We've been asked to bid for an unattended soft-serve ice cream kiosk for city leisure departments: pool foyers, museums, indoor play halls. They buy by tender, about 200 a year, and want a pink ice-cream-cart look with a lit sign. One flavour, one sauce, payment by phone. Price counts, but it's a mid-range machine and it has to last. Motors, bearings and switchgear must be types that any dealer can supply.

It has to stand in a bay 1 m by 1 m under a 2.5 m ceiling, on floors that may fall 20 mm across it. Keep it under 350 kg so two people can wheel it out. It plugs into a 220 V, 16 A socket and may draw 2.4 kW. Foyers reach 32 °C, and there are insects. We use the cities' usual 32-inch touch screen: 756 x 434 x 50 mm, 200 x 200 mount. Their paper cup is 75 mm at the rim, 52 at the base and 70 high, nests 4 to 6 mm apart, and weighs up to 0.3 kg filled. I want 80 servings of 100 g between refills, each handed out within 45 seconds of payment.

Children will use it with nobody watching. The hand-out opening must lie between 700 and 1,200 mm above the floor, nothing that closes may push harder than 75 N, and no hand may reach a moving part. The mix must stay below 5 °C, and whatever holds the freezing ice cream should be good for 2 bar. One attendant washes the machine daily and should be able to open the freezer from the front and take out its moving parts without tools.

---

**What the bay, the cup and the clock fix**

The screen sets the width. Its 756 mm body fits between door posts 777.6 mm apart, which gives a cabinet 840 wide and 820 deep. Eighty servings of 100 g are 8 kg, or about 7.3 litres of mix, so a 12-litre hopper has room to spare. The cup stack has 495 mm of height: 83 cups at a 6 mm nesting pitch, about 100 at 5 mm.

Three load cases matter: a 0.3 kg cup at the end of its carrier, 2 bar in the freezer, and 350 kg rolling on the casters. The last is 88 kg each with all four on the floor, against a rating of 120 kg. On a bump two opposite casters carry nearly everything: 125 kg each at the estimated 250 kg, slightly over the rating, so the kiosk must be rolled slowly over even floors. For choosing casters the trade counts on three of the four carrying: 350 / 3 = 117 kg at the brief's limit and 83 kg at the estimate, so these can stay.

**Freezer high, cup brought to it**

The freezer lies front to back with its axis 1,250 mm up and the hopper above it, so mix runs in by its own weight. Mounted lower, it would need less lift, but its head and valve drive are 392 mm tall and would fill most of the serving window and block the cup's path. The price of the high position is a 350 mm lift.

The cup visits four stations: dropper, nozzle, sauce and hand-out. A crossed pair of slides would need 356 by 269 mm of travel, with rails and belts among the drips. I put all four stations on a 200 mm circle instead. One swinging arm serves them, and only a 20 mm shaft passes the deck, through a raised collar with a wiper.

**Lift and swing**

Carriage, arm and cup weigh about 4.4 kg, or 43 N. A NEMA 23 stepper on a Tr12 x 4 screw gives 2π x 0.19 N m x 0.35 / 0.004 m = 104 N at 60 mm/s. At 35% efficiency the screw can't run back, so it needs no brake; a belt lift would. A 15 mm profile rail guides the carriage.

The cup's inertia is 0.3 x 0.2² = 0.012 kg m², about 0.014 with arm and pocket. Reaching 90°/s in 0.2 s takes 0.11 N m, against 2.0 rated. The 10:1 gearhead is there for control: through it the load is about 11 times the rotor's inertia, and without it 1,100 times.

The two 6002 bearings have their centres 37 mm apart, and the arm sits 445 mm above the upper one. Each 0.01 mm of play becomes 0.12 mm at the arm, which a cup tolerates.

The pocket is an open acetal fork. It sets the cup on a saucer, sinks past the taper and backs away, so no gripper is needed.

**Freeing one cup**

Four acetal scrolls carry the stack on their flat tops. In one turn a groove of 18 mm lead takes the lowest rim and strips that cup out of the next. One toothed belt keeps the scrolls in step. They are turned and milled from bar; at 800 a year a mould isn't justified.

**Freezing and drawing**

The cylinder is stainless, 96 mm bore, 1.8 litres. At its thinnest wall, 2.3 mm, 2 bar gives 0.2 x 48.5 / 2.3 = 4.2 MPa, so welding and honing govern the wall.

The beater gets 5.1 N m x 140/83 x 5 x 0.9 = 38.7 N m, rated 38, at 166 rpm from a 750 W motor, through a belt and a 5:1 reducer rated at 80 N m. An in-line motor would end about 980 mm behind the door's face, in an 820 mm cabinet; the belt lets it stand below. At the shaft's driving flats, counting only a 14 mm circle, 38 N m gives 71 MPa and the drive's 70 N m peak 130 MPa; yield and fatigue there are still to be worked out.

An unbroken flight drives the ice cream forward, and five loose acetal blades scrape the wall.

The draw valve is a piston with a spring meant to shut it when power fails. Opening takes 183 N of spring and about 50 N of ring friction, 233 N in all, against the actuator's 250 N: too little to spare while the friction is a guess.

**Keeping the mix cold**

The hopper is spun stainless in a foamed jacket, with 27 mm of foam at its wall. It has its own coil and expansion valve, and a pressure regulator so that mix doesn't freeze to the wall. The condenser's fan blows out at the rear, and 1.5 mm mesh covers the vents.

**A hatch meant to keep children safe**

The hand-out opening is 214 x 282 mm. Its polycarbonate pane drops 300 mm behind the lower panel. Rising instead, even a pane just covering the opening would run into the rail under the screen.

The motor's current is held so that it pushes 2π x 0.11 x 0.6 / 0.008 = 52 N at 60% efficiency, or 69 N at 80%. A light curtain stops closing, and a relay cuts lift and swing unless the hatch is shut. A gutter behind the pane catches spills and closes the way to the drive.

**Cabinet at 200 a year**

The frame is sawn 30 x 30 x 1.5 steel tube, welded. Skins, doors and awning are laser-cut, folded or rolled, and powder-coated. The lower panel's beads are formed on a turret press. Window and hatch are routed from sheet. Freezer head, piston and nozzle are machined acetal.

Motors, bearings, reducer, compressor, relays and breaker are bought. Four M16 feet go 32 mm down from level.

**Cables, hoses, assembly and wash**

Electrics sit in a closed box on the right wall. Cables cross under the roof and hang in free bows at the doors; two more loop to the carriage. The gutter's spout ends over a funnel, so no hose crosses the hinge.

Frame and skins are welded and coated first. Then come compressor and condenser, liner and beater motor, the lift built on the bench, deck, freezer, electrics, dropper and doors.

To wash, the attendant opens the front door, undoes the valance's two thumb screws and its light's plug, and takes the valance out. With the probe unplugged, and four hand nuts and one pin out, the head draws off forward and the beater follows. The feed tube lifts out of the hopper.

**Check against the brief**

- Bay and ceiling: met, 908 wide over the ornamental wheels, 879 deep from wheel hub to rear stop button, 2,194 high. Between side walls, the front door with its wheels opens to 90° only if the kiosk stands a little right of the bay's centre.
- Mass: met on estimate, 250 kg of 350; to be weighed.
- Floor fall of 20 mm: met, 32 mm of foot travel. Where the floor rises toward the front, all four feet must go at least 10 mm further down, so that the door's wheels swing clear of it.
- Supply: 950 W compressor + 1,100 beater (5 A) + 45 fan + 115 screen and lights + about 150 drives = 2.36 kW. The margin to 2.4 kW is thin, so this isn't shown; to be measured, and if it's over, a smaller compressor is needed.
- Screen, cup, sauce, lit sign and pink cart look: met, with 777.6 x 453 mm for the screen and a 71 mm pocket under the cup's rim. Payment and ordering by phone run on the kiosk's computer and modem; to be tested.
- 80 servings: met, 83 cups at the widest nesting.
- 45 seconds: moves take about 23 s, leaving 22 s for homing, drawing and sauce; to be tested.
- Hand-out height: met, 802 to 1,084 mm, within 700 to 1,200.
- Closing force: not shown yet, 52 to 69 N against 75 N; to be measured, and the motor's current cut if need be.
- Moving parts out of reach: not met yet. Through the open hatch an arm can reach the dropper's scrolls, so the relay must cut the dropper too. The rest is provided for by hatch, relay and gutter; to be tested.
- Mix below 5 °C, and cooling in a 32 °C foyer: heat load and the exhaust's return in a closed bay are to be worked out, then to be tested.
- Insects: provided for by mesh and door seals, except while the hatch is open; to be tested.
- 2 bar: met for the strength of cylinder and head studs, 4.2 and 13 MPa against about 200 at yield. The seals' tightness is to be tested, and so is the valve's closing, which fails by the sum: 53 N of pressure, 50 N of rings and 25 N to run the actuator back make 128 N, against 112 N of spring when shut. The piston could stop before it is shut. At the auger's working 1 bar the sum is about 102 N, only 10 N under the spring's. From 2 bar it may stop short and let some ice cream out. Once shut, it holds 2 bar with 112 N against 53 N. Before release the spring must give well over 128 N when shut; opening then takes over 250 N, so the actuator must be stronger too.
- Tool-free opening: met for head, piston, beater and feed tube. The nozzle keeps two screws that need a key.
- Dealer-supplied motors, bearings and switchgear: met, except for the draw valve's actuator, a special type that needs a source. The control board is our own and needs spares.
- Price: not costed. Life: to be tested.

These weak spots stay open. The touch screen starts at 1,425 mm, too high for a seated user or a small child, so the kiosk's computer takes orders by phone as well; the buyer must say whether that's enough. The ornamental wheels clear the floor by 6 mm, so door sills need a ramp. Rear service means wheeling the kiosk out, and in a closed bay the stop button at the rear is out of reach. So a second one sits 50 mm above the wash's key switch, on the front of the electrics box, because beater and draw valve run in the wash with the front door open. At all other times opening that door stops the drives, and behind it no child can press the button for fun. A cup that nobody takes stops sales until the attendant comes; unless the cities agree to that, the machine needs a way to clear it. Some like plugs on the control board are kept apart only by distance, so they must be checked when wiring.

design.py (build123d, millimetres) builds the pieces and their assembly, and ends with product, the parts list, where each made piece names the folder of its shop programs. Its other words: bodies: what moves as one, the first standing still; joins: how the copies of a body hold; joints: a tree, each at 0 in the pose drawn; after: joints that move first; holds_by: the pair that keeps a setting, or hand, or load; lifts_off: kept on by its weight, or free to be pulled out; stops: copies that meet at the end of a range; loops: pins that close a linkage; couples: gears, screws, belts and cables; followers: pushed along until they touch; springs: their two ends; cables: drawn only; order: each copy with the way it comes from, and how far; show: about six seconds of the product at work; along: threaded on before the wire is fixed; carries: the load of its use; yearly: how many are made in a year; spec: the ratings, loads, sizes and flows of such a product; drives: what moves each axis; tools: tool points with their payload; unit: two parts of one bought reducer or screw. Part 1 of 5:

FILE: design.py
"""Soft-serve vending kiosk in a cart-styled cabinet: a lift-and-swing arm carries each cup from the dropper to the freezer's nozzle and on to the pickup shutter."""

import functools
import math

from build123d import *


# ---------------------------------------------------------------- cabinet
WIDTH, DEPTH, TOP, SKIRT = 840, 820, 1910, 28
FRONT = 56  # the frame's front face, behind the door
SKIN, FLOOR_T, PLATE, LOCK_T, PAD = 1.2, 2, 3, 4, 8  # skins, floor, shelves, lock plate and keeper, caster pads
TUBE, TUBE_WALL, TUBE_R = 30, 1.5, 3  # square tube of the frame
FRAME_X, BACK, ROOF_Z = WIDTH / 2 - SKIN, DEPTH - SKIN, TOP - SKIN
INNER_X, POST_X = FRAME_X - TUBE, FRAME_X - TUBE / 2
FRONT_Y, MID_Y, BACK_Y = FRONT + TUBE / 2, (FRONT + BACK) / 2, BACK - TUBE / 2
SILL_Z = 750  # the deck and the window's sill
CASTER_H, SHELF_Z = 100, 1165
BASE_RAIL_Z, DECK_RAIL_Z, SHELF_RAIL_Z, TOP_RAIL_Z = CASTER_H + TUBE / 2, SILL_Z - SKIN - TUBE / 2, SHELF_Z - PLATE - TUBE / 2, ROOF_Z - TUBE / 2
FLOOR_Z, BED_Z = CASTER_H + TUBE + FLOOR_T, SILL_Z - SKIN + PLATE
POST_L, CROSS_L, SIDE_L, LIFT_RAIL_L = ROOF_Z - SKIRT, 2 * INNER_X, BACK - FRONT - 2 * TUBE, 830
LINER_Y, VALANCE_Y, SHELF_END, CANOPY_Z = 456, 250, 720, 1341  # the serving chamber's back wall, the shelf's two edges, the chamber's ceiling
RAIL_SCREWS = (-330, 0, 330)
LINER_X, DECK_X = INNER_X - 3, INNER_X - 5.5  # half widths, with room for the weldment's stray; sealant fills the gaps
HATCH_W, HATCH_Z, HATCH_LAP, HATCH_STUDS_Z = 370, (797, 1120), (20, 10), (830, 1090)  # the service panel's opening in the chamber's back wall
PAD_SIZE, CASTER_AT, FOOT_AT, CASTER_HOLES = (190, 110), (125, 55), (26, 26), (72, 46)  # from the frame's inner corner
FOOT_NUT_H = 48  # a foot goes 26 up and 32 down
ANGLE_T, GROMMET_HOLE, SPEAKER_AT = 5, 14, (240, 310)  # the lift's two rails are angle 30 x 30 x 5
DUCT_X, DUCT_Y, DUCT_D, LANE = 335, 742, 60, 9  # cable way on the right, refrigerant lines on the left
REAR_DOOR_Z, REAR_DOOR_GAP, REAR_DOOR_FLANGE, REAR_VENTS_Z = (752, 1876), 3, 18, (1020, 1760)
DOOR_STOP, DOOR_STOPS_Z, LOCK_FLATS, BUTTON_AT = (20, 40, 8), (900, 1700), 13.5, (240, 690)  # the first stop button is outside, where no door has to be opened
MAGNET, MAGNET_EAR, MAGNET_STUDS, MAGNET_Z = (24, 20, 25), 3, 38, 1860  # the coded magnets of both door switches
CAM, CAM_LOCKS_Z = (48, 24, 5), (1000, 1600)  # reach, width and thickness of the rear door's two cams
BRIDGE_BAR, BRIDGE_SLOT = 16, (-44, 13)  # each cam swings through a slotted plate on the door's flange, which takes a pull close to the post
FLOOR_VENTS_Y, MESH_T, MESH_RIM, MESH_WAY, MESH_PITCH = MID_Y - 25, 1, 8, 1.5, 2.5  # insect mesh lies behind all vents
FLOOR_MESH, DOOR_MESH = (400, 262), (540, 136)
SEAL_W, SEAL_FOOT, SEAL_LIP, SEAL_BITE = 9, 1.2, 0.8, 0.5  # the doors' lip seals are drawn as they lie when shut, and stand 3 higher when free
DOOR_SEAL_X, DOOR_SEAL_Z, REAR_SEAL_Y, BUFFER_X = FRAME_X - 8, (CASTER_H + 13, ROOF_Z - 16), BACK - 11, INNER_X + 10
ANTENNA_AT = (250, 560)  # on the roof, behind the sign
RIVET_NUT, CLINCH_HOLE, FLOOR_PLUG_D = 6, {3: 4.2, 4: 5.4, 5: 6.4, 6: 8.7}, 84  # holes for M4 rivet nuts, clinch nuts and the lift motor's way out

# ---------------------------------------------------------------- front door
DOOR_Z, DOOR_SKIN, DOOR_TUBE = (97, 1907), 1.5, (30, 50)
DOOR_BACK, DOOR_MID, DOOR_INNER = DOOR_SKIN + DOOR_TUBE[1], DOOR_SKIN + DOOR_TUBE[1] / 2, FRAME_X - DOOR_TUBE[0]
OPENING_W, SCREEN_Z, OPENING_Z = 728, (1425, 1825), (170, 1332)
SCREEN_MID, SCREEN_RAIL_Z, VESA = sum(SCREEN_Z) / 2, (1377, 1860), 200  # VESA 200 x 200
PANEL_Y, PANEL_FOOT = 3, 155
SHIM_T = 2.5  # between the lower panel and each post, picked to suit the weldment
PANEL_X = DOOR_INNER - SHIM_T
BEAD_L, BEAD_W, BEAD_H, BEAD_TOP, BEAD_PITCH, BEADS = 650, 6, 3, 667, 30, 4  # sizes of each bead's flat top
WINDOW_Y, WINDOW_T, WINDOW_LAP = 4.5, 5, 15
GASKET_T, STRIP_SCREWS = 4, (-240, 0, 240)  # the foam is squeezed to 3
PANEL_GASKET_T = 2  # squeezed to 1.5 between the skin and the lower panel
PICKUP_X, PICKUP_Z, PICKUP_OUT, PICKUP_IN, PICKUP_T, PICKUP_R = -138, 943, (266, 334), (214, 282), 12, 14
WHEEL_X, WHEEL_Z, WHEEL_D, WHEEL_T, WHEEL_EDGE = 292, 168, 324, 20, 4
RING_D, SPOKES, SPOKE_W, SPOKE_T, HUB_D, HUB_T = (296, 254), 8, 15, 5, 40, 8
HINGE_OFF, HINGE_Z, REAR_HINGE_Z = 7, (420, 1040, 1660), (950, 1680)
HINGE_NOTCH = (27, 88)  # the left skin is cut away at each hinge, so that the leaf is welded to the post
DOOR_SWING, REAR_DOOR_SWING, BOLT_STROKE = 110, 200, 12
BOLT_OFF, KEEPER_W, KEEPER_SLOT, KEEPER_RAMP = 28, 32, (20, 13), (18, 20, 30)  # the ramp: where it starts, its length and slope
EJECTOR_Z, EJECTOR_STROKE = 1367, 10
STAY_LUG, STAY_EYE, STAY_X, STAY_W, STAY_PIN, STAY_Z = (30, 50, 15), 36, (-300, -20), 26, 10, 1856  # the stay holds the door to its swing

# ---------------------------------------------------------------- awning and sign
AWNING_W, AWNING_Y, AWNING_Z, AWNING_R = 870, (-17, 139), (1920, 2117), 90
SCALLOPS, END_SCALLOPS, SCALLOP_R = 16, 3, 28
SIGN, SIGN_R, SIGN_Z, SIGN_Y, BEZEL_W, SIGN_SHEET = (718, 200), 40, 2092, (-25, 78), 13, 5
LAMP_D, LAMP_PITCH, LAMPS_ACROSS, LAMPS_DOWN, LAMP_EDGE = 12, 26.7, 25, 5, (336, 76)
LAMP_COLOURS = ("Amber", "Blue", "Red", "Amber", "Green", "Red")
SIGN_BLOCK, SIGN_BLOCKS_X = (30, 20, 12), (-280, 0, 280)  # the face is screwed to the rim by these
SIGN_WAY, LAMP_WAY = (250, 110), (265, 110)  # where the leads of sign and chamber light pass roof and ceiling

SWING_X, SWING_Y, REACH = 45, 178, 200
NOZZLE_ANGLE, DROPPER_ANGLE, SAUCE_ANGLE, PICKUP_ANGLE, SWING_RANGE = 140, 70, 30, 204, 200  # from +x
LIFT_STROKE, LEAD, LEAD_X = 350, 4, SWING_X + 60  # the nozzle stands high, behind the valance
ARM_Z, ARM_T, ARM_W, ARM_HUB_D, ARM_L, ARM_SLIT, ARM_FLAT, ARM_SCREW_X = 772, 10, 24, 34, 150, 2.5, 7.4, -18
SHAFT_D, STUB_D, JOURNAL_D = 20, 16, 15  # the swing shaft, in the arm and in its bearings
POCKET_D, POCKET_BORE, POCKET_T, POCKET_MOUTH = 92, 71, 8, 68  # a paper cup 75 at the rim, 52 at the base and 70 high hangs by its rim; its lower half passes the mouth
POCKET_SCREWS = (ARM_L - 30, ARM_L - 10)
COLLAR_D, COLLAR_H, SAUCER_D, SAUCER_H, SAUCER_Y, DISH_D, DISH_HOLE, DISH_H = 130, 18, 180, 10, 115, 130, 110, 16
WIPER, COLLAR_SEAL, COLLAR_SCREWS = (SHAFT_D + 8, 4, COLLAR_H - 6), 124, (60, 180, 300)  # the wiper's groove: diameter, width and floor
COLUMN_Y, COLUMN_X, COLUMN_Z, COLUMN_T, TIE_Z = 228, (10, 160), (135, 730), 10, (400, 520)  # the carriage's cables are tied at TIE_Z
CARRIAGE_Z, CARRIAGE_H, CARRIAGE_X, CARRIAGE_Y = 290, 50, (-30, 90), (-30, 34)  # about the swing axis
RAIL_X, RAIL_Z, RAIL_L, RAIL_PITCH, RAIL_HOLES, RUNNER_UP = 78, 272, 430, 80, 6, 31.5  # profile rail MGN15
BLOCK_W, BLOCK_H, BUFFER_H, SEAT_H = 58, 18, 20, 47
FOOT_BLOCK_Z, HEAD_BLOCK_Z = CARRIAGE_Z - BUFFER_H, CARRIAGE_Z + CARRIAGE_H + LIFT_STROKE + BUFFER_H  # their inner faces
NEMA23, NEMA23_HOLES, NEMA23_PILOT, NEMA17_HOLES = 57, 47.14, 38.1, 31  # NEMA 23 and NEMA 17 faces
PRESS = 0.02  # seats of the swing bearings and of dowels are made so much under size
LIFT_PRESS = 0.01  # the seats of the small lift bearings are M7, which leaves them their play
SWING_SEAT, SWING_SEAT_H, LIFT_SEAT, LIFT_SEAT_H, NUT_D, NUT_PCD = 32, 46, 22, 7, 20, 30  # bearings 6002 and 608, lift nut
SWING_BEARING_H, LIFT_MOTOR_L, SWING_MOTOR_L = 9, 41, 94
SPACER_L, SLIP = SWING_SEAT_H - 2 * SWING_BEARING_H, 0.02  # the outer rings are pressed in; the shaft slides through the inner ones
FLAG_LEAD, FLAG_Z, DOWEL, STOP_R, STOP_DEPTH, SENSOR_R, SENSOR_SEAT = 70, 55, 6, 22, 12, 29.5, 3.5  # the flag stands so many degrees ahead of the arm
FLAG_ANGLE, STOP_GAP = NOZZLE_ANGLE + FLAG_LEAD, math.degrees(math.asin(DOWEL / STOP_R))

# ---------------------------------------------------------------- pickup shutter
SHUTTER_STROKE, SHUTTER_T, SHUTTER_Z, EDGE_H = 300, 5, (695, 1088), 8
GUIDE, GUIDE_GROOVE, GUIDE_L, GUIDE_HOLES, GUIDE_HOLE_X = (22, 18), (8, 4, 9.6), 720, (-349, -49, 49, 349), 14.5
GUIDE_Y, GUIDE_X = WINDOW_Y + WINDOW_T, PICKUP_IN[0] / 2 + 4
SILL_NOTCH = GUIDE_X + GUIDE[0] + 2
HEADER_Z, HEADER_L, HEADER_HOLES = PICKUP_Z + PICKUP_IN[1] / 2 + 4, 2 * GUIDE_X - 0.6, (-70, 70)
SHUTTER_Y, SHUTTER_W = GUIDE_Y + 4.3, 2 * (GUIDE_X + GUIDE_GROOVE[0]) - 1.6
SHUTTER_SCREW_Y, SHUTTER_MOTOR_Z, HANGER_Z, SHUTTER_LEAD, BRACKET_T = 36, 390, 700, 8, 2
CURTAIN, CURTAIN_X = (8, 290), PICKUP_IN[0] / 2 + 4  # the bars lie in the window, before the pane and past both ends of the opening
WIPER_STRIP, WIPER_Z, WIPER_GAP = (204, 8), 780, SHUTTER_Y - GUIDE_Y  # a lip wipes each face of the pane
GUTTER_Y, GUTTER_T, GUTTER_FLOOR, GUTTER_WALL = SHUTTER_Y + SHUTTER_T + WIPER_GAP, 20, 8, 3  # the gutter shuts the sill's notch behind the pane
GUTTER_WING, GUTTER_SCREWS, GUTTER_DRAIN, GUTTER_HOLES_Y = 6, (-184, SILL_NOTCH + 9), -161, 40  # its left wing is a channel, which passes behind the guide to the spout
SPOUT_D, SPOUT_WALL, SPOUT_R, SPOUT_ANGLE, SPOUT_ENDS, SPOUT_REACH = 12, 1, 36, 30, (36, 30), 80  # it leads under the deck's rail, and ends over the waste can's funnel
SILL_SEAL_H, CAN_AT, FUNNEL_D, FUNNEL_Z = 8, (-215, 155), (20, 50), (350, 385)

# ---------------------------------------------------------------- freezer
FREEZER_Z, BORE, BARREL_D, BARREL_L, INLET_AT = 1250, 96, 101.6, 260, 238  # 1.8 litres
CAP_T, CAP_SPIGOT, CAP_NECK, FACED = 6, 2, 62, 2  # the seal housing shuts the tube and is centred in it; the front is faced by so much after welding
SPIGOT_SEAT, SPIGOT_SEAT_L = 97, 10  # bored before welding: it takes the housing's spigot, and the hone runs out in it
SEAL_AT, SEAL_FREE, SEAL_SQUEEZE, SEAL_RECESS = 247, 15, 3, 44  # the bellows seal stands on the shaft's shoulder; the beater's end float of 1 leaves it 2 of squeeze
END_PLATE, END_T, STUDS, REDUCER_HOLES, GAP_L = (85, 95, 72), 10, 100, 120, 30  # half width, height above and below the axis
COIL_TUBE, COIL_PITCH, COIL_TURNS, COIL_AT, HOPPER_PITCH, HOPPER_TURNS, LAGGING = 8, 12, 17, 20, 32, 5, 19  # the hopper is cooled over the whole depth of its mix
LINE_D, LINE_WAY = (6, 18, 20), 22  # the bare liquid line, the lagged feed and suction lines, and their holes
HEAD, HEAD_T, HEAD_R, HEAD_SPIGOT, VALVE_AT, VALVE_BORE, PORT_D, PORT_Z = 130, 50, 10, 6, 27, 25, 16, -38
HEAD_GROOVE, FLATS_L = (51.5, 55.5, 2.4), 30  # radii and depth for the O-ring 104 x 3
VALVE_STROKE, PISTON_Z, PISTON_RINGS, PIN_Z = 30, (-71.7, 95), (-67, -10), 85  # the nose sweeps the nozzle down to its star, and neither ring runs over the port
VALVE_SPARE = 3  # the push rod can go so much further than shut and than open
FORK_SLOT, GRIP_Z, PROBE_X, PROBE_TIP = (8.2, 21), 69, -30, 7.5  # the piston's fork and finger groove; the probe's tip stands in the ice cream
NOZZLE_H, NOZZLE_BORE, NOZZLE_FLANGE, NOZZLE_RING, STAR = 10, 17, (46, 4), 4, (8, 3.5)
SPRING_WIRE, SPRING_D, SPRING_COILS, SPRING_FREE, SPRING_L = 3, 34, 10, 126, 79  # 112 N shut, 183 N open, against 53 N from 2 bar and 50 N from the rings
ROD_COLLAR_Z, ROD_COLLAR_H, SPRING_SEAT_T, VALVE_BRACKET_T = 97, 11, 3, 4
SPRING_Z = ROD_COLLAR_Z + ROD_COLLAR_H + SPRING_SEAT_T
VALVE_BRACKET_Z = SPRING_Z + SPRING_L + SPRING_SEAT_T + VALVE_BRACKET_T
FLIGHT, FLIGHT_R, FLIGHT_PITCH, FLIGHT_ANGLE, FLIGHT_AT = (18, 3), 38, 76, 1125, 10.5  # the auger: flat bar wound on edge, 1 from the wall
FLIGHT_STOCK, JOURNAL_STOCK = 2, 0.3  # left on a side until the beater is welded and straightened
SPIDER_AT, SPIDER_T, DRIVE_FLATS, BEATER_D = range(14, 239, 56), 6, 14, 25
BLADE, BLADE_EDGE, BLADE_SLOT, BLADE_PITCH, BLADE_ANGLES = (20, 8, 67), 9, (8, 4), 45, range(40, 761, 180)  # the edge leads, so the drag of the mix presses it to the wall
BLADE_BAR, BAR_ENDS, BAR_LAG, BLADE_LAG = (12, 3, 72.5), (15, 7), 20, 12.5  # mitre and bevel to meet the flight; degrees from the edge to the middle of bar and blade
SHEAVES, BELT_AT, REDUCER_RATIO, MOTOR_X, MOTOR_H = (83, 140), 431, 5, 208, 80  # pitch diameters; motor frame IEC 80
MOTOR_SHAFT_L = 40  # shaft 19 x 40 of frame IEC 80: the small sheave's hub ends flush with it
GUARD = [(-88, -77), (87, -77), (87, 48), (-258, 503), (-403, 503), (-403, 358)]  # the belt guard, about the motor's axis
GUARD_T, GUARD_DEPTH, GUARD_POSTS = 1.5, 45, ((-100, 132), (-215, 284))
DRIP_PAN, PAN_WALL, PAN_T, PAN_LEAD, PAN_DRAIN = (192, 306, 15), 3, 5, 10, (-70, 200)  # it lies under the cylinder, and begins so far before the front plate
PAN_PAD_H, PAN_PADS = FREEZER_Z - END_PLATE[2] - SHELF_Z, (68, 27, 263)  # the freezer stands on the pan's four raised corners: their inner edges in x and y
OUTLET_RECESS, PAN_RING_SEATS, PAN_RING_DEPTH = (22, 1.5), (10, 16), 1.15  # the outlet's flange lies under the floor's level; seats for O-rings of 1.5 at the screws and the outlet
CASING_T, CASING_L, PAD_T = 1.5, 386, 15
HOPPER_D, HOPPER_H, HOPPER_T, HOPPER_RIM = 280, 220, 1, 342  # 12 litres
JACKET_D, JACKET_T, JACKET_R = 336, 0.8, 8  # it is sealed under the hopper's rim, and the room between the two is filled with foam
JACKET_H = PAD_T + HOPPER_H - HOPPER_T
INLET_D, INLET_Z, FEED_L = 22, (48.3, END_PLATE[1] + CASING_T + PAD_T + HOPPER_T), 215  # the inlet ends flush in the floor of the hopper, and the feed tube above a full fill
CONDENSER_AT, CONDENSER, COMPRESSOR_AT, SHROUD_DEPTH, FAN_D = (-150, 714), (400, 90, 380), (215, 540), 30, 270

# ---------------------------------------------------------------- cup dropper and electrics
SCROLL_AT, SCROLL_D, SCROLL_Z, SCROLL_LEAD, SCROLL_GROOVE = 37, 34, (45, 60), 18, (5.5, 3.5)  # for cups nested 4 to 7 apart
SCROLL_MOUTH, SCROLL_FLAT, SCROLL_JOURNAL = 150, 3, 6  # the angle at which the groove leaves the flat top
GROOVE_Z = SCROLL_Z[1] - SCROLL_LEAD * SCROLL_MOUTH / 360  # the groove's floor at angle 0
SCROLL_TRIM, TRIM_ARC, TRIM_D, TRIM_H = (186, 34), 30, 10, 1.5  # from these angles the crest's two feather ends are cut back
TRIM_R = (SCROLL_D + TRIM_D) / 2 - SCROLL_GROOVE[1] - 0.1
DROPPER_T, DROPPER_GAP, DROPPER_MOTOR_Y, CUP_WAY, PULLEY_D, BELT_T, IDLER_D = 4, 75, 84, 80, 18.6, 1.2, 12
TUBE_SCREWS, STACK_SENSOR = [(-57, 0), (57, 0)], (0, -60)
CUP_SENSOR_Z = (1090, 809)  # the beams meet the cup where it hangs under the dropper, and where it stands on the saucer
DROPPER_TOP = 2 * DROPPER_T + DROPPER_GAP
CUP_TUBE_D, CUP_TUBE_L, FLANGE_T, STACK_H = 90, 480, 6, 494.6  # 100 cups
LOADING_Z, LOADING_Y = 200, -9  # above this the tube's front is cut away, and takes a whole sleeve of cups
TRAY_U, TRAY_V, TRAY_DEPTH, TRAY_T, TRAY_Y, TRAY_Z, TRAY_HOLES = (-177, 143), (-345, 325), 100, 1.5, 605, 1530, (220, 600)  # a shut box: its walls to rear and front, below and above
TRAY_POSTS, TRAY_VENTS, TRAY_WAYS_Z, SWITCH_WAY = [(u, v) for u in (-165, 131) for v in (-250, 250)], (-250, 250), (1675, 1800), (18, 1356)
WASH_SWITCH, WASH_STOP_Z = (70, 1520), 1570  # the key switch in the tray's front wall: how far off the tray's floor, and how high; the second stop button sits above it
BOARD, BOARD_T, BOARD_AT, BOARD_HOLES = (230, 130), 1.6, 145, [(x, y) for x in (-110, 0, 110) for y in (-60, 60)]
DIN_AT, DIN_L = -235, 250  # top-hat rail 35 x 7.5
CASED = {"Motion supply": (-62, -55, 115, 215, 0), "Light supply": (62, -55, 97, 159, 0), "Computer": (-48, 258, 66, 124, 90), "Fuse box": (76, 258, 66, 60, 90)}  # place on the tray, size, turn
PLUG_PITCH, PLUG_ROW = 17, 48  # the control board's two rows of keyed plugs
OUTPUTS = ("lift", "swing", "shutter", "hatch", "supply", "stop", "contactors", "hopper valve", "cylinder valve", "push rod", "dropper", "pump", "bolt")
INPUTS = ("pressure", "waste", "door box", "swing home", "lift home", "cup present", "cup taken", "current", "computer", "service", "float", "probe", "stack")
PLUGS = {name: ((k - (len(names) - 1) / 2) * PLUG_PITCH, row * PLUG_ROW) for row, names in ((-1, OUTPUTS), (1, INPUTS)) for k, name in enumerate(names)}

PITCH = {3: 0.5, 4: 0.7, 5: 0.8, 6: 1, 8: 1.25, 16: 2}
CLEARANCE = {3: 3.4, 4: 4.5, 5: 5.5, 6: 6.6, 8: 9}
UP, DOWN, LEFT, RIGHT, FORE, AFT = (0, 0, 1), (0, 0, -1), (-1, 0, 0), (1, 0, 0), (0, -1, 0), (0, 1, 0)
SIDES = (-1, 1)


def at(x=0, y=0, z=0, up=UP, turn=0):
    """A place whose own z points along up, turned about it."""
    return Location(Plane((x, y, z), x_dir=AFT if up[0] else RIGHT, z_dir=up)) * Rot(0, 0, turn)


def polar(radius, angle, x=0, y=0):
    return x + radius * math.cos(math.radians(angle)), y + radius * math.sin(math.radians(angle))


def corners(across, deep=None, x=0, y=0):
    return [(x + i * across / 2, y + j * (deep or across) / 2) for j in SIDES for i in SIDES]


def steps(start, *lands, edge=0.5, bore=False):
    """A turned outline as (diameter, z) from lands (diameter, end z), with a lead-in chamfer on every outer corner."""
    way, points = (-1 if bore else 1), []
    for k, (d, end) in enumerate(lands):
        before, after = (way * (d - lands[n][0]) > 3 * edge if 0 <= n < len(lands) else True for n in (k - 1, k + 1))
        points += [(d - 2 * way * edge, start), (d, start + edge)] if before and d else [(d, start)]
        points += [(d, end - edge), (d - 2 * way * edge, end)] if after and d else [(d, end)]
        start = end
    return points


# ---------------------------------------------------------------- outlines of the turned and spun pieces: outside, bore, grooves (diameter, middle, width)
SWING_SHAFT = steps(-22, (12, -6), (JOURNAL_D - SLIP, SWING_SEAT_H), (SHAFT_D, ARM_Z - CARRIAGE_Z), (STUB_D, ARM_Z + ARM_T - CARRIAGE_Z)), [], [(14.3, -0.65, 1.3)]
BEARING_SPACER = steps(0, (SWING_SEAT - 0.1, SPACER_L), edge=0.3), steps(0, (27, SPACER_L), edge=0.3, bore=True), []
INNER_SPACER = steps(0, (19, 4), (26, SPACER_L - 4), (19, SPACER_L), edge=0.3), steps(0, (JOURNAL_D + 0.5, SPACER_L), edge=0.3, bore=True), []
COLLAR = [(29, -6), (30, -5.5), (30, 0), (COLLAR_SEAL, 0), (COLLAR_SEAL, 1.5), (COLLAR_D, 1.5), (COLLAR_D, 5), (100, 15), (44, COLLAR_H)], steps(-6, (SHAFT_D + 0.3, WIPER[2] + 2), (SHAFT_D + 5, COLLAR_H), bore=True), []
DRAIN_SPOUT = steps(-30, (16, -3), (24, 0)), steps(-30, (12, 0), bore=True), []
TUBE_L, SEAL_FACE = BARREL_L - CAP_T, SEAL_AT + SEAL_FREE - SEAL_SQUEEZE - BARREL_L
BARREL = [(BARREL_D, 0), (BARREL_D, TUBE_L)], [(BORE, 0), (BORE, TUBE_L - SPIGOT_SEAT_L), (SPIGOT_SEAT, TUBE_L - SPIGOT_SEAT_L + 1), (SPIGOT_SEAT, TUBE_L)], []
SEAL_HOUSING = (steps(-CAP_T - CAP_SPIGOT, (SPIGOT_SEAT - 0.1, -CAP_T), (BARREL_D, 0), (CAP_NECK, END_T + GAP_L), edge=0.3),
                steps(-CAP_T - CAP_SPIGOT, (SEAL_RECESS, SEAL_FACE), (21, SEAL_FACE + 4), (42, 34), (50, END_T + GAP_L), bore=True), [])
SPRING_SEAT = steps(0, (SPRING_D + 1, SPRING_SEAT_T), (SPRING_D - 2 * SPRING_WIRE - 0.6, 9)), steps(0, (12.2, 9), bore=True), []
REDUCER_SPACER = steps(0, (18, GAP_L)), steps(0, (8.5, GAP_L), bore=True), []
BEATER_LANDS = (11.8, 7), (BEATER_D, SEAL_AT), (20, 331)
BEATER_SHAFT = steps(-5, *BEATER_LANDS), [], []
PISTON = steps(PISTON_Z[0], (NOZZLE_BORE - 0.2, -30), (VALVE_BORE - 0.2, PISTON_Z[1]), edge=1), [], [(14, PISTON_RINGS[0], 3), (21, PISTON_RINGS[1], 3.15), (19, GRIP_Z, 5)]
NOZZLE = ([(24, -NOZZLE_H), (28, -NOZZLE_H + 4), *steps(-NOZZLE_FLANGE[1] - 1, (28, -NOZZLE_FLANGE[1]), (NOZZLE_FLANGE[0], 0), (VALVE_BORE - 0.2, 8.5))[2:]],
          [*steps(-NOZZLE_H, (2 * STAR[1] - 1, -NOZZLE_H + 3), (NOZZLE_BORE, 6), edge=0, bore=True), (NOZZLE_BORE + 2, 8.5)], [(21, NOZZLE_RING, 3.15)])
HOPPER_SPIGOT = steps(-20, (17.8, HOPPER_T), (30, 4), edge=0.3), steps(-20, (10, -9), (12.1, 4), edge=0.3, bore=True), [(15, -4, 3)]
SCROLL = steps(0.5, (SCROLL_JOURNAL - 0.1, DROPPER_T), (14, SCROLL_Z[0]), (SCROLL_D, SCROLL_Z[1]), (7.95, DROPPER_TOP - DROPPER_T - 0.5), (SCROLL_JOURNAL - 0.1, DROPPER_TOP - 0.5), edge=0.3), [], []
TUBE_CAP = steps(-8, (CUP_WAY - 0.6, 0), (CUP_TUBE_D + 4, 4)), steps(-8, (CUP_WAY - 8, 0), (0, 4), bore=True), []
# spun pieces: the inside as (radius, z) from the axis outward, thickness, inner bend radius, centre hole
HOPPER = [(0, HOPPER_T), (HOPPER_D / 2, HOPPER_T), (HOPPER_D / 2, HOPPER_H), (HOPPER_RIM / 2, HOPPER_H)], HOPPER_T, 6, INLET_D
HOPPER_JACKET = [(0, JACKET_T), (JACKET_D / 2, JACKET_T), (JACKET_D / 2, JACKET_H)], JACKET_T, JACKET_R, INLET_D + 0.2
HOPPER_LID = [(0, 0), (HOPPER_RIM / 2 + 5, 0), (HOPPER_RIM / 2 + 5, 14)], 1, 4, CLEARANCE[5]
SAUCER = [(0, 1), (SAUCER_D / 2 - 18, 1), (SAUCER_D / 2, SAUCER_H)], 1, 10, 0
DRAIN_DISH = [(0, 1), (20, 1), (DISH_HOLE / 2 - 4, DISH_H + 1), (DISH_D / 2, DISH_H + 1)], 1, 5, 12

# ---------------------------------------------------------------- where every copy stands
NOZZLE_X, NOZZLE_Y = polar(REACH, NOZZLE_ANGLE, SWING_X, SWING_Y)
HEAD_Y = NOZZLE_Y + VALVE_AT
HOPPER_Y, CASING_Z = HEAD_Y + INLET_AT, FREEZER_Z + END_PLATE[1] + CASING_T
HOPPER_Z, BELT_Y, MOTOR_Z = CASING_Z + PAD_T, HEAD_Y + BELT_AT, BED_Z + MOTOR_H
MOTOR_FACE, GUARD_Y = BELT_Y + 20 - MOTOR_SHAFT_L, BELT_Y - 19
GUARD_FACE = at(MOTOR_X, GUARD_Y + GUARD_T, MOTOR_Z, FORE)
FREEZER = at(NOZZLE_X, HEAD_Y, FREEZER_Z, AFT, 180)  # z runs to the rear along the beater, y up
COIL_ENDS = [at(0, 0, COIL_AT + k * COIL_PITCH * COIL_TURNS, RIGHT) for k in (0, 1)]
FREEZER_FEET = [(NOZZLE_X + i * 78, HEAD_Y + w + END_T / 2) for w in (0, BARREL_L) for i in SIDES]
PAN_OUTLET, OUTLET_Z, LID_Z = (NOZZLE_X + PAN_DRAIN[0], HEAD_Y + PAN_DRAIN[1]), SHELF_Z + PAN_T - OUTLET_RECESS[1], HOPPER_Z + HOPPER_H
JACKET_WAYS = [at(0, 0, PAD_T + COIL_AT + k * HOPPER_PITCH * HOPPER_TURNS, RIGHT) for k in (0, 1)]
GUTTER_Z, GUTTER_X = SILL_Z - SKIN - GUTTER_T, PICKUP_X + GUTTER_DRAIN
BLADE_EDGES = [FREEZER * at(turn=a) * at(BORE / 2 - 0.05, 0, FLIGHT_AT + FLIGHT_PITCH * (a + 180) / 360, turn=90 - BLADE_PITCH) for a in BLADE_ANGLES]
DROPPER = at(*polar(REACH, DROPPER_ANGLE, SWING_X, SWING_Y), SHELF_Z)
ARM = at(SWING_X, SWING_Y, ARM_Z, turn=NOZZLE_ANGLE)
TRAY_FACE = at(INNER_X - TRAY_T, TRAY_Y, TRAY_Z, LEFT, 180)  # z stands off the tray, y up
SIGN_FACE = at(0, SIGN_Y[0], SIGN_Z, FORE)
HINGE = (-FRAME_X - HINGE_OFF, (DOOR_BACK + FRONT) / 2)
REAR_HINGE = (INNER_X - REAR_DOOR_GAP / 2, BACK + HINGE_OFF)
CAM_X, REAR_OPENING_Z = -INNER_X + 30, (DECK_RAIL_Z + TUBE / 2, TOP_RAIL_Z - TUBE / 2)
BOLT = (INNER_X - LOCK_T - BOLT_OFF, 118, SCREEN_RAIL_Z[0] + TUBE / 2 + 4)
EJECTOR = at(INNER_X - LOCK_T - 5, DOOR_BACK, EJECTOR_Z, AFT)
DOOR_SWITCHES = [at(RAIL_SCREWS[0], BACK - TUBE, TOP_RAIL_Z, FORE), at(RAIL_SCREWS[2], FRONT + TUBE, TOP_RAIL_Z, AFT, 180)]  # rear, front
MAGNETS = [at(RAIL_SCREWS[0], BACK - SKIN, MAGNET_Z, FORE), at(RAIL_SCREWS[2], DOOR_BACK, MAGNET_Z, AFT)]
WELD_STUDS = [*((place * Pos(i * MAGNET_STUDS / 2, 0, 0), MAGNET_EAR) for place in MAGNETS for i in SIDES), *((at(i * (HATCH_W + HATCH_LAP[0]) / 2, LINER_Y, z, AFT), 1) for i in SIDES for z in HATCH_STUDS_Z)]  # with what each clamps
STAY_ENDS = Vector(STAY_X[0], DOOR_BACK + STAY_EYE), Vector(STAY_X[1], FRONT + STAY_EYE)  # on the door, on the frame
STAY_WAY = STAY_ENDS[1] - STAY_ENDS[0]
STAY_L = (STAY_ENDS[1] - Vector(*HINGE) - (STAY_ENDS[0] - Vector(*HINGE)).rotate(Axis.Z, -DOOR_SWING)).length
PAD_CORNERS = [(i, j, i * INNER_X, FRONT + TUBE if j < 0 else BACK - TUBE) for j in SIDES for i in SIDES]
CASTERS = [(x - i * CASTER_AT[0], y - j * CASTER_AT[1]) for i, j, x, y in PAD_CORNERS]
FEET = [(x - i * FOOT_AT[0], y - j * FOOT_AT[1]) for i, j, x, y in PAD_CORNERS]
LIFT_RAIL_HOLE = 11  # above the angle's foot, so that a driver passes under the swing motor
LIFT_RAIL_Z = (FLOOR_Z + LIFT_RAIL_HOLE, DECK_RAIL_Z - 1.5 * TUBE + LIFT_RAIL_HOLE)
MOTOR_FACES = [(LEAD_X, SWING_Y, FOOT_BLOCK_Z - BLOCK_H - SEAT_H), (SWING_X, SWING_Y, CARRIAGE_Z - SEAT_H)]  # lift, swing
GUIDE_Z = PICKUP_Z + PICKUP_OUT[1] / 2 - GUIDE_L / 2
GUIDE_SCREWS = [[at(PICKUP_X + i * (GUIDE_X + GUIDE_HOLE_X), GUIDE_Y + GUIDE[1], GUIDE_Z + z, AFT) for z in GUIDE_HOLES] for i in SIDES]
PULLEYS = [*corners(2 * SCROLL_AT), (0, DROPPER_MOTOR_Y)]
PULLEY_PLACES = [DROPPER * at(x, y, turn=math.degrees(math.atan2(y, x)) if x else 0) for x, y in PULLEYS]  # the scrolls are in time when their set screws point outward
IDLERS = [(i * ((PULLEY_D + IDLER_D) / 2 + BELT_T), SCROLL_AT + (PULLEY_D + IDLER_D) / 2 + BELT_T) for i in SIDES]  # they wrap the belt a quarter turn round every scroll's pulley
POSTS_OF_DROPPER = [(i * 58, y) for y in (-56, 70) for i in SIDES]
VALVES = {"Solenoid valve": [(-320, HEAD_Y + COIL_AT), (-270, 440)], "Expansion valve": [(-250, HEAD_Y + COIL_AT), (-340, 440)], "Pressure regulator": [(-345, 696)], "Accumulator": [(-255, 696)]}  # cylinder, hopper
EARTHS = {"Shelf": [at(DUCT_X + 2 * LANE, 690, SHELF_Z, turn=90), at(-350, 300, SHELF_Z, turn=-90)], "Post-4": [at(POST_X, BACK - TUBE, 1700, FORE, 180)], "Floor": [at(280, 690, FLOOR_Z, turn=90)],
          "Screen rail-1": [at(-340, DOOR_BACK, SCREEN_RAIL_Z[0], AFT)], "Rear door": [at(300, BACK - SKIN, 1520, FORE, -90)], "Rear panel": [at(280, BACK, 400, FORE, -90)]}
EARTH_PLACES = [place for places in EARTHS.values() for place in places]
WINDOW_MID, STRIP_Z = (SILL_Z + OPENING_Z[1]) / 2, SCREEN_RAIL_Z[0] - TUBE / 2
ROW = [(k - (LAMPS_ACROSS - 1) / 2) * LAMP_PITCH for k in range(LAMPS_ACROSS)]
HALF_BORDER = [(x, LAMP_EDGE[1]) for x in ROW] + [(LAMP_EDGE[0], ((LAMPS_DOWN - 1) / 2 - k) * LAMP_PITCH) for k in range(LAMPS_DOWN)]
BORDER = HALF_BORDER + [(-x, -y) for x, y in HALF_BORDER]

AT = {
    # cabinet
    "Post": [at(i * POST_X, y, SKIRT) for y in (FRONT_Y, BACK_Y) for i in SIDES],
    "Side rail": [at(i * POST_X, MID_Y, z) for z in (BASE_RAIL_Z, DECK_RAIL_Z, SHELF_RAIL_Z, TOP_RAIL_Z, SKIRT + TUBE / 2) for i in SIDES],
    "Cross rail": [at(0, y, z) for y, z in ((FRONT_Y, BASE_RAIL_Z), (560, BASE_RAIL_Z), (LINER_Y + 5, DECK_RAIL_Z), (640, SHELF_RAIL_Z))],
    "Screw rail": [at(0, FRONT_Y, DECK_RAIL_Z), at(0, LINER_Y + TUBE / 2, SHELF_RAIL_Z), at(0, BACK_Y, BASE_RAIL_Z, turn=180), at(0, BACK_Y, DECK_RAIL_Z, turn=180), at(0, BACK_Y, TOP_RAIL_Z),
                   at(0, FRONT_Y, TOP_RAIL_Z, turn=180)],
    "Lift rail": [at(0, COLUMN_Y + COLUMN_T, z - LIFT_RAIL_HOLE) for z in LIFT_RAIL_Z],
    "Tray rail": [at(POST_X, MID_Y, TRAY_Z + k * TRAY_HOLES[1] / 2) for k in SIDES],
    "Caster pad": [at(x, y, CASTER_H + PAD / 2, (0, 0, i * j), 180 * (i > 0)) for i, j, x, y in PAD_CORNERS],
    "Floor": [at(0, MID_Y, FLOOR_Z - FLOOR_T)],
    "Floor plug": [at(LEAD_X, SWING_Y, FLOOR_Z - FLOOR_T)],
    "Motor bed": [at(0, LINER_Y + 4, BED_Z - PLATE)],
    "Shelf": [at(0, VALANCE_Y, SHELF_Z - PLATE)],
    "Roof": [at(0, MID_Y, ROOF_Z)],
    "Left skin": [at(-WIDTH / 2, FRONT, SKIRT, RIGHT)],
    "Side skin": [at(FRAME_X, FRONT, SKIRT, RIGHT)],
    "Door seal": [at(0, FRONT, sum(DOOR_SEAL_Z) / 2, FORE)],
    "Rear door seal": [at(0, REAR_SEAL_Y, sum(REAR_OPENING_Z) / 2, FORE)],
    "Floor mesh": [at(CONDENSER_AT[0], FLOOR_VENTS_Y, FLOOR_Z)],
    "Door mesh": [at(0, BACK - SKIN, z, FORE) for z in REAR_VENTS_Z],
    "Panel mesh": [at(CONDENSER_AT[0], BACK, FLOOR_Z + CONDENSER[2] / 2, FORE)],
    "Antenna": [at(*ANTENNA_AT, TOP)],
    "Antenna nut": [at(*ANTENNA_AT, ROOF_Z, DOWN)],
    "Plinth": [at(0, FRONT, CASTER_H), at(0, BACK, CASTER_H, turn=180)],
    "Lock plate": [at(INNER_X - LOCK_T, BOLT[1], BOLT[2], RIGHT)],
    "Door stop": [at(-INNER_X, BACK - REAR_DOOR_FLANGE - 0.2, z, FORE) for z in DOOR_STOPS_Z],
    "Caster fork": [at(x, y, CASTER_H) for x, y in CASTERS],
    "Caster wheel": [at(x, y, CASTER_H) for x, y in CASTERS],
    "Caster bolt": [at(*p, CASTER_H - 4, DOWN) for x, y in CASTERS for p in corners(*CASTER_HOLES, x, y)],
    "Levelling foot": [at(x, y, 0) for x, y in FEET],
    "Foot nut": [at(x, y, CASTER_H - FOOT_NUT_H) for x, y in FEET],
    "Duct grommet": [at(i * DUCT_X, DUCT_Y, BED_Z - PLATE) for i in SIDES],
    "Rear panel": [at(0, DEPTH, SKIRT, FORE)],
    "Rear panel screw": [at(x, DEPTH, z, AFT) for z in (BASE_RAIL_Z, DECK_RAIL_Z) for x in RAIL_SCREWS],
    "Mains gland": [at(DUCT_X + LANE, DEPTH, 200, AFT)],
    "Gland nut": [at(DUCT_X + LANE, BACK, 200, FORE)],
    "Stop button": [at(BUTTON_AT[0], DEPTH, BUTTON_AT[1], AFT), at(INNER_X - TRAY_T - WASH_SWITCH[0], TRAY_Y - TRAY_U[1], WASH_STOP_Z, FORE)],
    "Button nut": [at(BUTTON_AT[0], BACK, BUTTON_AT[1], FORE), *(at(INNER_X - TRAY_T - WASH_SWITCH[0], TRAY_Y - TRAY_U[1] + TRAY_T, z, AFT) for z in (WASH_SWITCH[1], WASH_STOP_Z))],
    "Wash switch": [at(INNER_X - TRAY_T - WASH_SWITCH[0], TRAY_Y - TRAY_U[1], WASH_SWITCH[1], FORE)],
    "Rear door": [at(0, BACK, REAR_DOOR_Z[0])],
    "Hinge pin leaf": [*(at(*HINGE, z) for z in HINGE_Z), *(at(*REAR_HINGE, z, turn=-90) for z in REAR_HINGE_Z)],
    "Hinge socket leaf": [*(at(*HINGE, z) for z in HINGE_Z), *(at(*REAR_HINGE, z, turn=-90) for z in REAR_HINGE_Z)],
    **{name: [at(CAM_X, BACK, z, AFT) for z in CAM_LOCKS_Z] for name in ("Cam lock barrel", "Cam lock plug")},
    "Cam lock nut": [at(CAM_X, BACK - SKIN, z, FORE) for z in CAM_LOCKS_Z],
    "Lock cam": [at(CAM_X, BACK - TUBE, z, FORE, 90) for z in CAM_LOCKS_Z],
    "Cam screw": [at(CAM_X, BACK - TUBE - CAM[2], z, FORE) for z in CAM_LOCKS_Z],
    "Cam bridge": [at(REAR_DOOR_GAP + SKIN - INNER_X, BACK - TUBE, z, RIGHT) for z in CAM_LOCKS_Z],
    "Rear door switch": DOOR_SWITCHES[:1],
    "Front door switch": DOOR_SWITCHES[1:],
    "Door switch screw": [place * Pos(0, 0, 10) for place in DOOR_SWITCHES],
    "Door magnet": MAGNETS,
    "Weld stud": [place for place, _ in WELD_STUDS],
    "Stud nut": [place * Pos(0, 0, grip) for place, grip in WELD_STUDS],
    "Bolt solenoid": [at(*BOLT)],
    "Door bolt": [at(*BOLT)],
    "Solenoid screw": [at(INNER_X - LOCK_T - 2, BOLT[1] + j * 21, BOLT[2] + 35, LEFT) for j in SIDES],
    **{name: [EJECTOR] for name in ("Ejector case", "Ejector pin")},
    "Ejector screw": [EJECTOR * at(3, 0, z, LEFT) for z in (54, 68)],
    "Door buffer": [at(BUFFER_X, FRONT, z, AFT) for z in (400, 1600)],
    "Stay lug": [at(STAY_X[0], DOOR_BACK, STAY_Z + 4), at(STAY_X[1], FRONT, ROOF_Z - TUBE - STAY_LUG[2])],
    "Door stay": [at(STAY_ENDS[0].X, STAY_ENDS[0].Y, STAY_Z, turn=math.degrees(math.atan2(STAY_WAY.Y, STAY_WAY.X)))],
    "Stay pivot": [at(STAY_ENDS[0].X, STAY_ENDS[0].Y, STAY_Z + 4, DOWN)],
    "Stay pin": [at(STAY_ENDS[1].X, STAY_ENDS[1].Y, ROOF_Z - TUBE - STAY_LUG[2], DOWN)],
    # front door
    "Door skin": [at(0, DOOR_SKIN, DOOR_Z[0], FORE)],
    "Door post": [at(i * (DOOR_INNER + DOOR_TUBE[0] / 2), DOOR_MID, DOOR_Z[0], turn=180 * (i > 0)) for i in SIDES],
    "Door foot rail": [at(0, DOOR_MID, DOOR_Z[0] + TUBE / 2)],
    "Door top rail": [at(0, DOOR_MID, DOOR_Z[1] - TUBE / 2)],
    "Screen rail": [at(0, DOOR_MID, z) for z in SCREEN_RAIL_Z],
    "Keeper": [at(BOLT[0], BOLT[1], BOLT[2] - 6 - LOCK_T)],
    "Lower panel": [at(0, PANEL_Y, SILL_Z)],
    "Panel screw": [at(i * (PANEL_X - SKIN), DOOR_MID, z, (-i, 0, 0)) for i in SIDES for z in (200, 450, 700)],
    "Window gasket": [at(0, DOOR_SKIN + GASKET_T, SILL_Z, FORE)],
    "Panel gasket": [at(0, DOOR_SKIN, SILL_Z, AFT)],
    "Window": [at(0, WINDOW_Y + WINDOW_T, SILL_Z, FORE)],

    "Window strip": [*(at(i * DOOR_INNER, GUIDE_Y, WINDOW_MID) * Rot(0, 180 * (i < 0), 0) for i in SIDES), at(0, GUIDE_Y, STRIP_Z) * Rot(0, -90, 0)],
    "Strip screw": [*(at(i * (DOOR_INNER - DOOR_SKIN), DOOR_MID, WINDOW_MID + z, (-i, 0, 0)) for i in SIDES for z in STRIP_SCREWS), *(at(x, DOOR_MID, STRIP_Z - DOOR_SKIN, DOWN) for x in STRIP_SCREWS)],
    "Window light": [at(i * 374, GUIDE_Y + DOOR_SKIN, WINDOW_MID, AFT) for i in SIDES],
    "Pickup frame": [at(PICKUP_X, WINDOW_Y, PICKUP_Z, AFT)],
    "Pickup light": [at(PICKUP_X, WINDOW_Y - 3, PICKUP_Z, AFT)],
    "Screen": [at(0, DOOR_BACK, SCREEN_MID, FORE)],
    "Screen strap": [at(i * VESA / 2, DOOR_BACK, SCREEN_MID) for i in SIDES],
    "Screen screw": [at(x, DOOR_BACK + BRACKET_T, z, AFT) for x, z in corners(VESA, VESA, 0, SCREEN_MID)],
    "Strap screw": [at(i * VESA / 2, DOOR_BACK + BRACKET_T, z, AFT) for i in SIDES for z in SCREEN_RAIL_Z],
    "Wheel disc": [at(i * WHEEL_X, 0, WHEEL_Z, FORE) for i in SIDES],
    "Wheel spokes": [at(i * WHEEL_X, -WHEEL_T, WHEEL_Z, FORE) for i in SIDES],
    "Wheel hub": [at(i * WHEEL_X, -WHEEL_T - SPOKE_T, WHEEL_Z, FORE) for i in SIDES],
    "Wheel screw": [at(i * WHEEL_X + k * 27, DOOR_SKIN, WHEEL_Z - 27, AFT) for i in SIDES for k in SIDES],
    # pickup shutter
    "Shutter plate": [at(PICKUP_X, GUIDE_Y, DOOR_Z[0] + TUBE)],
    "Plate screw": [at(PICKUP_X + i * 60, 32, DOOR_Z[0] + TUBE + BRACKET_T) for i in SIDES],
    "Shutter guide": [at(PICKUP_X + i * GUIDE_X, GUIDE_Y, GUIDE_Z) * Rot(0, 180 * (i < 0), 0) for i in SIDES],
    "Shutter header": [at(PICKUP_X, GUIDE_Y, HEADER_Z) * Rot(0, -90, 0)],
    "Guide screw": GUIDE_SCREWS[0][:1],
    "Limit screw": [place * Pos(0, 0, SENSOR_SEAT) for place in (*GUIDE_SCREWS[1][:2], GUIDE_SCREWS[0][1])],
    "Frame screw": [*(place for places in GUIDE_SCREWS for place in places[2:]), *(at(PICKUP_X + x, GUIDE_Y + GUIDE[1], HEADER_Z + GUIDE_HOLE_X, AFT) for x in HEADER_HOLES)],
    "Shutter limit": GUIDE_SCREWS[1][:2],
    "Hatch switch": GUIDE_SCREWS[0][1:2],
    "Light curtain": [at(PICKUP_X + i * CURTAIN_X, WINDOW_Y, PICKUP_Z, AFT) for i in SIDES],
    "Shutter wiper": [at(PICKUP_X, GUIDE_Y, WIPER_Z), at(PICKUP_X, GUTTER_Y, SILL_Z - SKIN - WIPER_STRIP[1], turn=180)],
    "Gutter": [at(PICKUP_X, GUTTER_Y, GUTTER_Z)],
    "Gutter screw": [at(PICKUP_X + x, GUTTER_HOLES_Y, SILL_Z) for x in GUTTER_SCREWS],
    "Gutter spout": [at(GUTTER_X, GUTTER_HOLES_Y, GUTTER_Z + GUTTER_FLOOR)],
    "Junction box": [at(PICKUP_X, GUIDE_Y, 280, AFT)],
    "Box screw": [at(PICKUP_X + i * 44, GUIDE_Y + 2, 280, AFT) for i in SIDES],
    "Shutter": [at(PICKUP_X, SHUTTER_Y + SHUTTER_T, SHUTTER_Z[0], FORE)],
    "Soft edge": [at(PICKUP_X, SHUTTER_Y + SHUTTER_T / 2, SHUTTER_Z[1])],
    "Shutter hanger": [at(PICKUP_X, SHUTTER_Y + SHUTTER_T, HANGER_Z)],
    "Hanger screw": [at(PICKUP_X + i * 22, SHUTTER_Y, HANGER_Z + 22, FORE) for i in SIDES],
    "Shutter motor bracket": [at(PICKUP_X, GUIDE_Y, SHUTTER_MOTOR_Z)],
    "Bracket screw": [at(PICKUP_X + i * 34, GUIDE_Y + BRACKET_T, SHUTTER_MOTOR_Z - 20, AFT) for i in SIDES],
    "Shutter motor": [at(PICKUP_X, SHUTTER_SCREW_Y, SHUTTER_MOTOR_Z)],
    "Shutter lead screw": [at(PICKUP_X, SHUTTER_SCREW_Y, SHUTTER_MOTOR_Z)],
    "Shutter nut": [at(PICKUP_X, SHUTTER_SCREW_Y, HANGER_Z + BRACKET_T)],
    "Shutter nut screw": [at(PICKUP_X + i * 8, SHUTTER_SCREW_Y, HANGER_Z, DOWN) for i in SIDES],
    "Shutter motor screw": [at(*p, SHUTTER_MOTOR_Z + BRACKET_T) for p in corners(NEMA17_HOLES, None, PICKUP_X, SHUTTER_SCREW_Y)],
    "Shutter buffer": [at(PICKUP_X + 34, 19, SHUTTER_MOTOR_Z + BRACKET_T, DOWN)],
    # awning and sign
    "Awning": [at(0, AWNING_Y[0], AWNING_Z[0])],
    "Awning end": [at(x, AWNING_Y[0], AWNING_Z[0], RIGHT) for x in (-AWNING_W / 2, AWNING_W / 2 - SKIN)],
    "Awning base": [at(0, AWNING_Y[1], TOP)],
    "Awning nut": [at(x, 112, TOP + SKIN) for x in (-360, -120, 120, 360)],
    "Awning screw": [at(x, 112, ROOF_Z, DOWN) for x in (-360, -120, 120, 360)],
    "Sign rim": [SIGN_FACE],
    "Sign back": [at(0, SIGN_Y[1], SIGN_Z, FORE)],
    "Sign bezel": [SIGN_FACE],
    "Sign face": [SIGN_FACE * Pos(0, 0, -SIGN_SHEET)],
    "Sign block": [at(x, SIGN_Y[0] + SIGN_SHEET + SIGN_BLOCK[1] / 2, SIGN_Z + SIGN[1] / 2 - SKIN - SIGN_BLOCK[2]) for x in SIGN_BLOCKS_X],
    "Sign screw": [at(x, SIGN_Y[0] + SIGN_SHEET + SIGN_BLOCK[1] / 2, SIGN_Z + SIGN[1] / 2) for x in SIGN_BLOCKS_X],
    "Sign light": [at(0, SIGN_Y[1] - SKIN, SIGN_Z + k * 40, FORE, 90) for k in SIDES],
    **{f"{colour} lamp": [SIGN_FACE * Pos(*p) for k, p in enumerate(BORDER) if LAMP_COLOURS[k % len(LAMP_COLOURS)] == colour] for colour in LAMP_COLOURS},
    # serving chamber
    "Deck": [at(0, FRONT, SILL_Z)],
    "Deck screw": [at(x, FRONT - SKIN, DECK_RAIL_Z, FORE) for x in RAIL_SCREWS],
    "Sill seal": [at(0, FRONT - SKIN, SILL_Z)],
    "Liner": [at(0, LINER_Y, SILL_Z - SKIN)],
    "Liner hatch": [at(0, LINER_Y + 1, sum(HATCH_Z) / 2, FORE)],
    "Liner screw": [at(x, LINER_Y - 1, SHELF_RAIL_Z, FORE) for x in RAIL_SCREWS],
    "Valance": [at(0, VALANCE_Y, SHELF_Z)],
    "Valance screw": [at(i * 300, VALANCE_Y - 1, SHELF_Z + 18, FORE) for i in SIDES],
    "Chamber light": [at(0, LAMP_WAY[1], CANOPY_Z - 1, DOWN, 90)],
    "Lead plug": [at(*LAMP_WAY, CANOPY_Z + 5), at(NOZZLE_X + 70, HOPPER_Y, LID_Z + 18)],  # chamber light, float switch
    "Saucer": [at(PICKUP_X, SAUCER_Y, SILL_Z)],
    "Drain dish": [at(NOZZLE_X, NOZZLE_Y, SILL_Z - SKIN - DISH_H - 1)],
    "Drain spout": [at(NOZZLE_X, NOZZLE_Y, SILL_Z - SKIN - DISH_H - 1)],
    "Waste can": [at(*CAN_AT, FLOOR_Z)],
    "Cup sensor": [at(x, LINER_Y, z, FORE) for x, z in zip((DROPPER.position.X, PICKUP_X), CUP_SENSOR_Z)],
    # lift and swing
    "Column": [at(sum(COLUMN_X) / 2, COLUMN_Y, COLUMN_Z[0])],
    "Column screw": [at(x, COLUMN_Y, z, FORE) for z in LIFT_RAIL_Z for x in (COLUMN_X[0] + 10, COLUMN_X[1] - 10)],
    "Profile rail": [at(RAIL_X, COLUMN_Y, RAIL_Z, FORE)],
    "Runner": [at(RAIL_X, COLUMN_Y, CARRIAGE_Z + RUNNER_UP, FORE)],
    "Rail screw": [at(RAIL_X, COLUMN_Y - 5.5, RAIL_Z + 15 + k * RAIL_PITCH, FORE) for k in range(RAIL_HOLES)],
    "Bearing block": [at(LEAD_X, SWING_Y, FOOT_BLOCK_Z), at(LEAD_X, SWING_Y, HEAD_BLOCK_Z, DOWN, 180)],
    "Block screw": [at(LEAD_X + i * 15, COLUMN_Y + COLUMN_T, z, AFT) for z in (FOOT_BLOCK_Z - BLOCK_H / 2, HEAD_BLOCK_Z + BLOCK_H / 2) for i in SIDES],
    "Lift bearing outer": [at(LEAD_X, SWING_Y, z) for z in (FOOT_BLOCK_Z - LIFT_SEAT_H, HEAD_BLOCK_Z)],
    "Lift bearing inner": [at(LEAD_X, SWING_Y, z) for z in (FOOT_BLOCK_Z - LIFT_SEAT_H, HEAD_BLOCK_Z)],
    "Lift buffer": [at(LEAD_X + NEMA23_HOLES / 2, SWING_Y - NEMA23_HOLES / 2, z, up) for z, up in ((FOOT_BLOCK_Z, UP), (HEAD_BLOCK_Z, DOWN))],
    "Lift lead screw": [at(LEAD_X, SWING_Y, FOOT_BLOCK_Z)],
    "Lift nut": [at(LEAD_X, SWING_Y, CARRIAGE_Z)],
    "Lift nut screw": [at(*polar(NUT_PCD / 2, a, LEAD_X, SWING_Y), CARRIAGE_Z - 6, DOWN) for a in (0, 90, 180, 270)],
    "Lift home sensor": [at(COLUMN_X[0] + 15, COLUMN_Y, CARRIAGE_Z + 15, FORE)],
    "Motor seat": [at(*p) for p in MOTOR_FACES],
    **{name: [at(*MOTOR_FACES[0])] for name in ("Stepper stator", "Stepper rotor")},
    **{name: [at(*MOTOR_FACES[1])] for name in ("Swing motor", "Swing motor shaft")},
    **{name: [at(x, y, z + 8)] for name, (x, y, z) in zip(("Coupling", "Swing coupling"), MOTOR_FACES)},
    "Stepper screw": [at(*p, z - 5, DOWN) for x, y, z in MOTOR_FACES for p in corners(NEMA23_HOLES, None, x, y)],
    "Carriage": [at(SWING_X, SWING_Y, CARRIAGE_Z)],
    "Runner screw": [at(x, SWING_Y + CARRIAGE_Y[1] - 21.5, z, FORE) for x, z in corners(25, 25, RAIL_X, CARRIAGE_Z + RUNNER_UP)],
    "Swing bearing outer": [at(SWING_X, SWING_Y, CARRIAGE_Z + z) for z in (0, SWING_SEAT_H - SWING_BEARING_H)],
    "Swing bearing inner": [at(SWING_X, SWING_Y, CARRIAGE_Z + z) for z in (0, SWING_SEAT_H - SWING_BEARING_H)],
    **{name: [at(SWING_X, SWING_Y, CARRIAGE_Z + SWING_BEARING_H)] for name in ("Bearing spacer", "Inner spacer")},
    "Swing shaft": [at(SWING_X, SWING_Y, CARRIAGE_Z, turn=NOZZLE_ANGLE + 90)],
    "Circlip": [at(SWING_X, SWING_Y, CARRIAGE_Z - 1)],
    "Swing flag": [at(SWING_X, SWING_Y, CARRIAGE_Z, turn=FLAG_ANGLE) * at(-8, 0, FLAG_Z, RIGHT)],
    "Stop pin": [at(*polar(STOP_R, PICKUP_ANGLE + FLAG_LEAD + a, SWING_X, SWING_Y), CARRIAGE_Z + CARRIAGE_H - STOP_DEPTH) for a in (STOP_GAP, -SWING_RANGE - STOP_GAP)],
    "Swing home sensor": [at(*polar(SENSOR_R, FLAG_ANGLE, SWING_X, SWING_Y), CARRIAGE_Z + CARRIAGE_H, turn=FLAG_ANGLE + 90)],
    "Swing sensor screw": [at(*polar(SENSOR_R, FLAG_ANGLE, SWING_X, SWING_Y), CARRIAGE_Z + CARRIAGE_H + SENSOR_SEAT)],
    "Deck collar": [at(SWING_X, SWING_Y, SILL_Z)],
    "Collar seal": [at(SWING_X, SWING_Y, SILL_Z + 0.75)],
    "Collar washer": [at(*polar(35, a, SWING_X, SWING_Y), SILL_Z - SKIN, DOWN) for a in COLLAR_SCREWS],
    "Collar screw": [at(*polar(35, a, SWING_X, SWING_Y), SILL_Z - SKIN - 1.6, DOWN) for a in COLLAR_SCREWS],
    "Wiper": [at(SWING_X, SWING_Y, SILL_Z + WIPER[2])],
    "Arm": [ARM],
    "Arm screw": [ARM * at(ARM_SCREW_X, -10, ARM_T / 2, FORE)],
    "Arm set screw": [ARM * at(0, ARM_FLAT + 8, ARM_T / 2, AFT)],
    "Cup pocket": [ARM * Pos(REACH, 0, ARM_T)],
    "Pocket screw": [ARM * Pos(x, 0, ARM_T + POCKET_T) for x in POCKET_SCREWS],
    # freezer
    "Freezing cylinder": [FREEZER],
    "Front plate": [FREEZER],
    "Rear plate": [FREEZER * Pos(0, 0, BARREL_L)],
    "Seal housing": [FREEZER * Pos(0, 0, BARREL_L)],
    "Inlet tube": [at(NOZZLE_X, HOPPER_Y, FREEZER_Z + INLET_Z[0])],
    "Cylinder coil": [FREEZER * Pos(0, 0, COIL_AT)],
    **{name: [FREEZER] for name in ("Left lagging", "Right lagging")},
    "Shaft seal": [FREEZER * Pos(0, 0, SEAL_AT)],
    "Drip pan": [at(NOZZLE_X, HEAD_Y - PAN_LEAD, SHELF_Z)],
    "Pan outlet": [at(*PAN_OUTLET, OUTLET_Z)],
    "Outlet seal": [at(*PAN_OUTLET, OUTLET_Z - PAN_RING_DEPTH / 2)],
    "Outlet nut": [at(*PAN_OUTLET, SHELF_Z - PLATE, DOWN)],
    "Pad seal": [at(*p, SHELF_Z + PAN_PAD_H - PAN_RING_DEPTH / 2) for p in FREEZER_FEET],
    "Freezer screw": [at(*p, SHELF_Z - PLATE, DOWN) for p in FREEZER_FEET],
    "Reducer spacer": [FREEZER * Pos(*p, BARREL_L + END_T) for p in corners(REDUCER_HOLES)],
    "Reducer bolt": [FREEZER * Pos(*p, BARREL_L + END_T + GAP_L + 10) for p in corners(REDUCER_HOLES)],
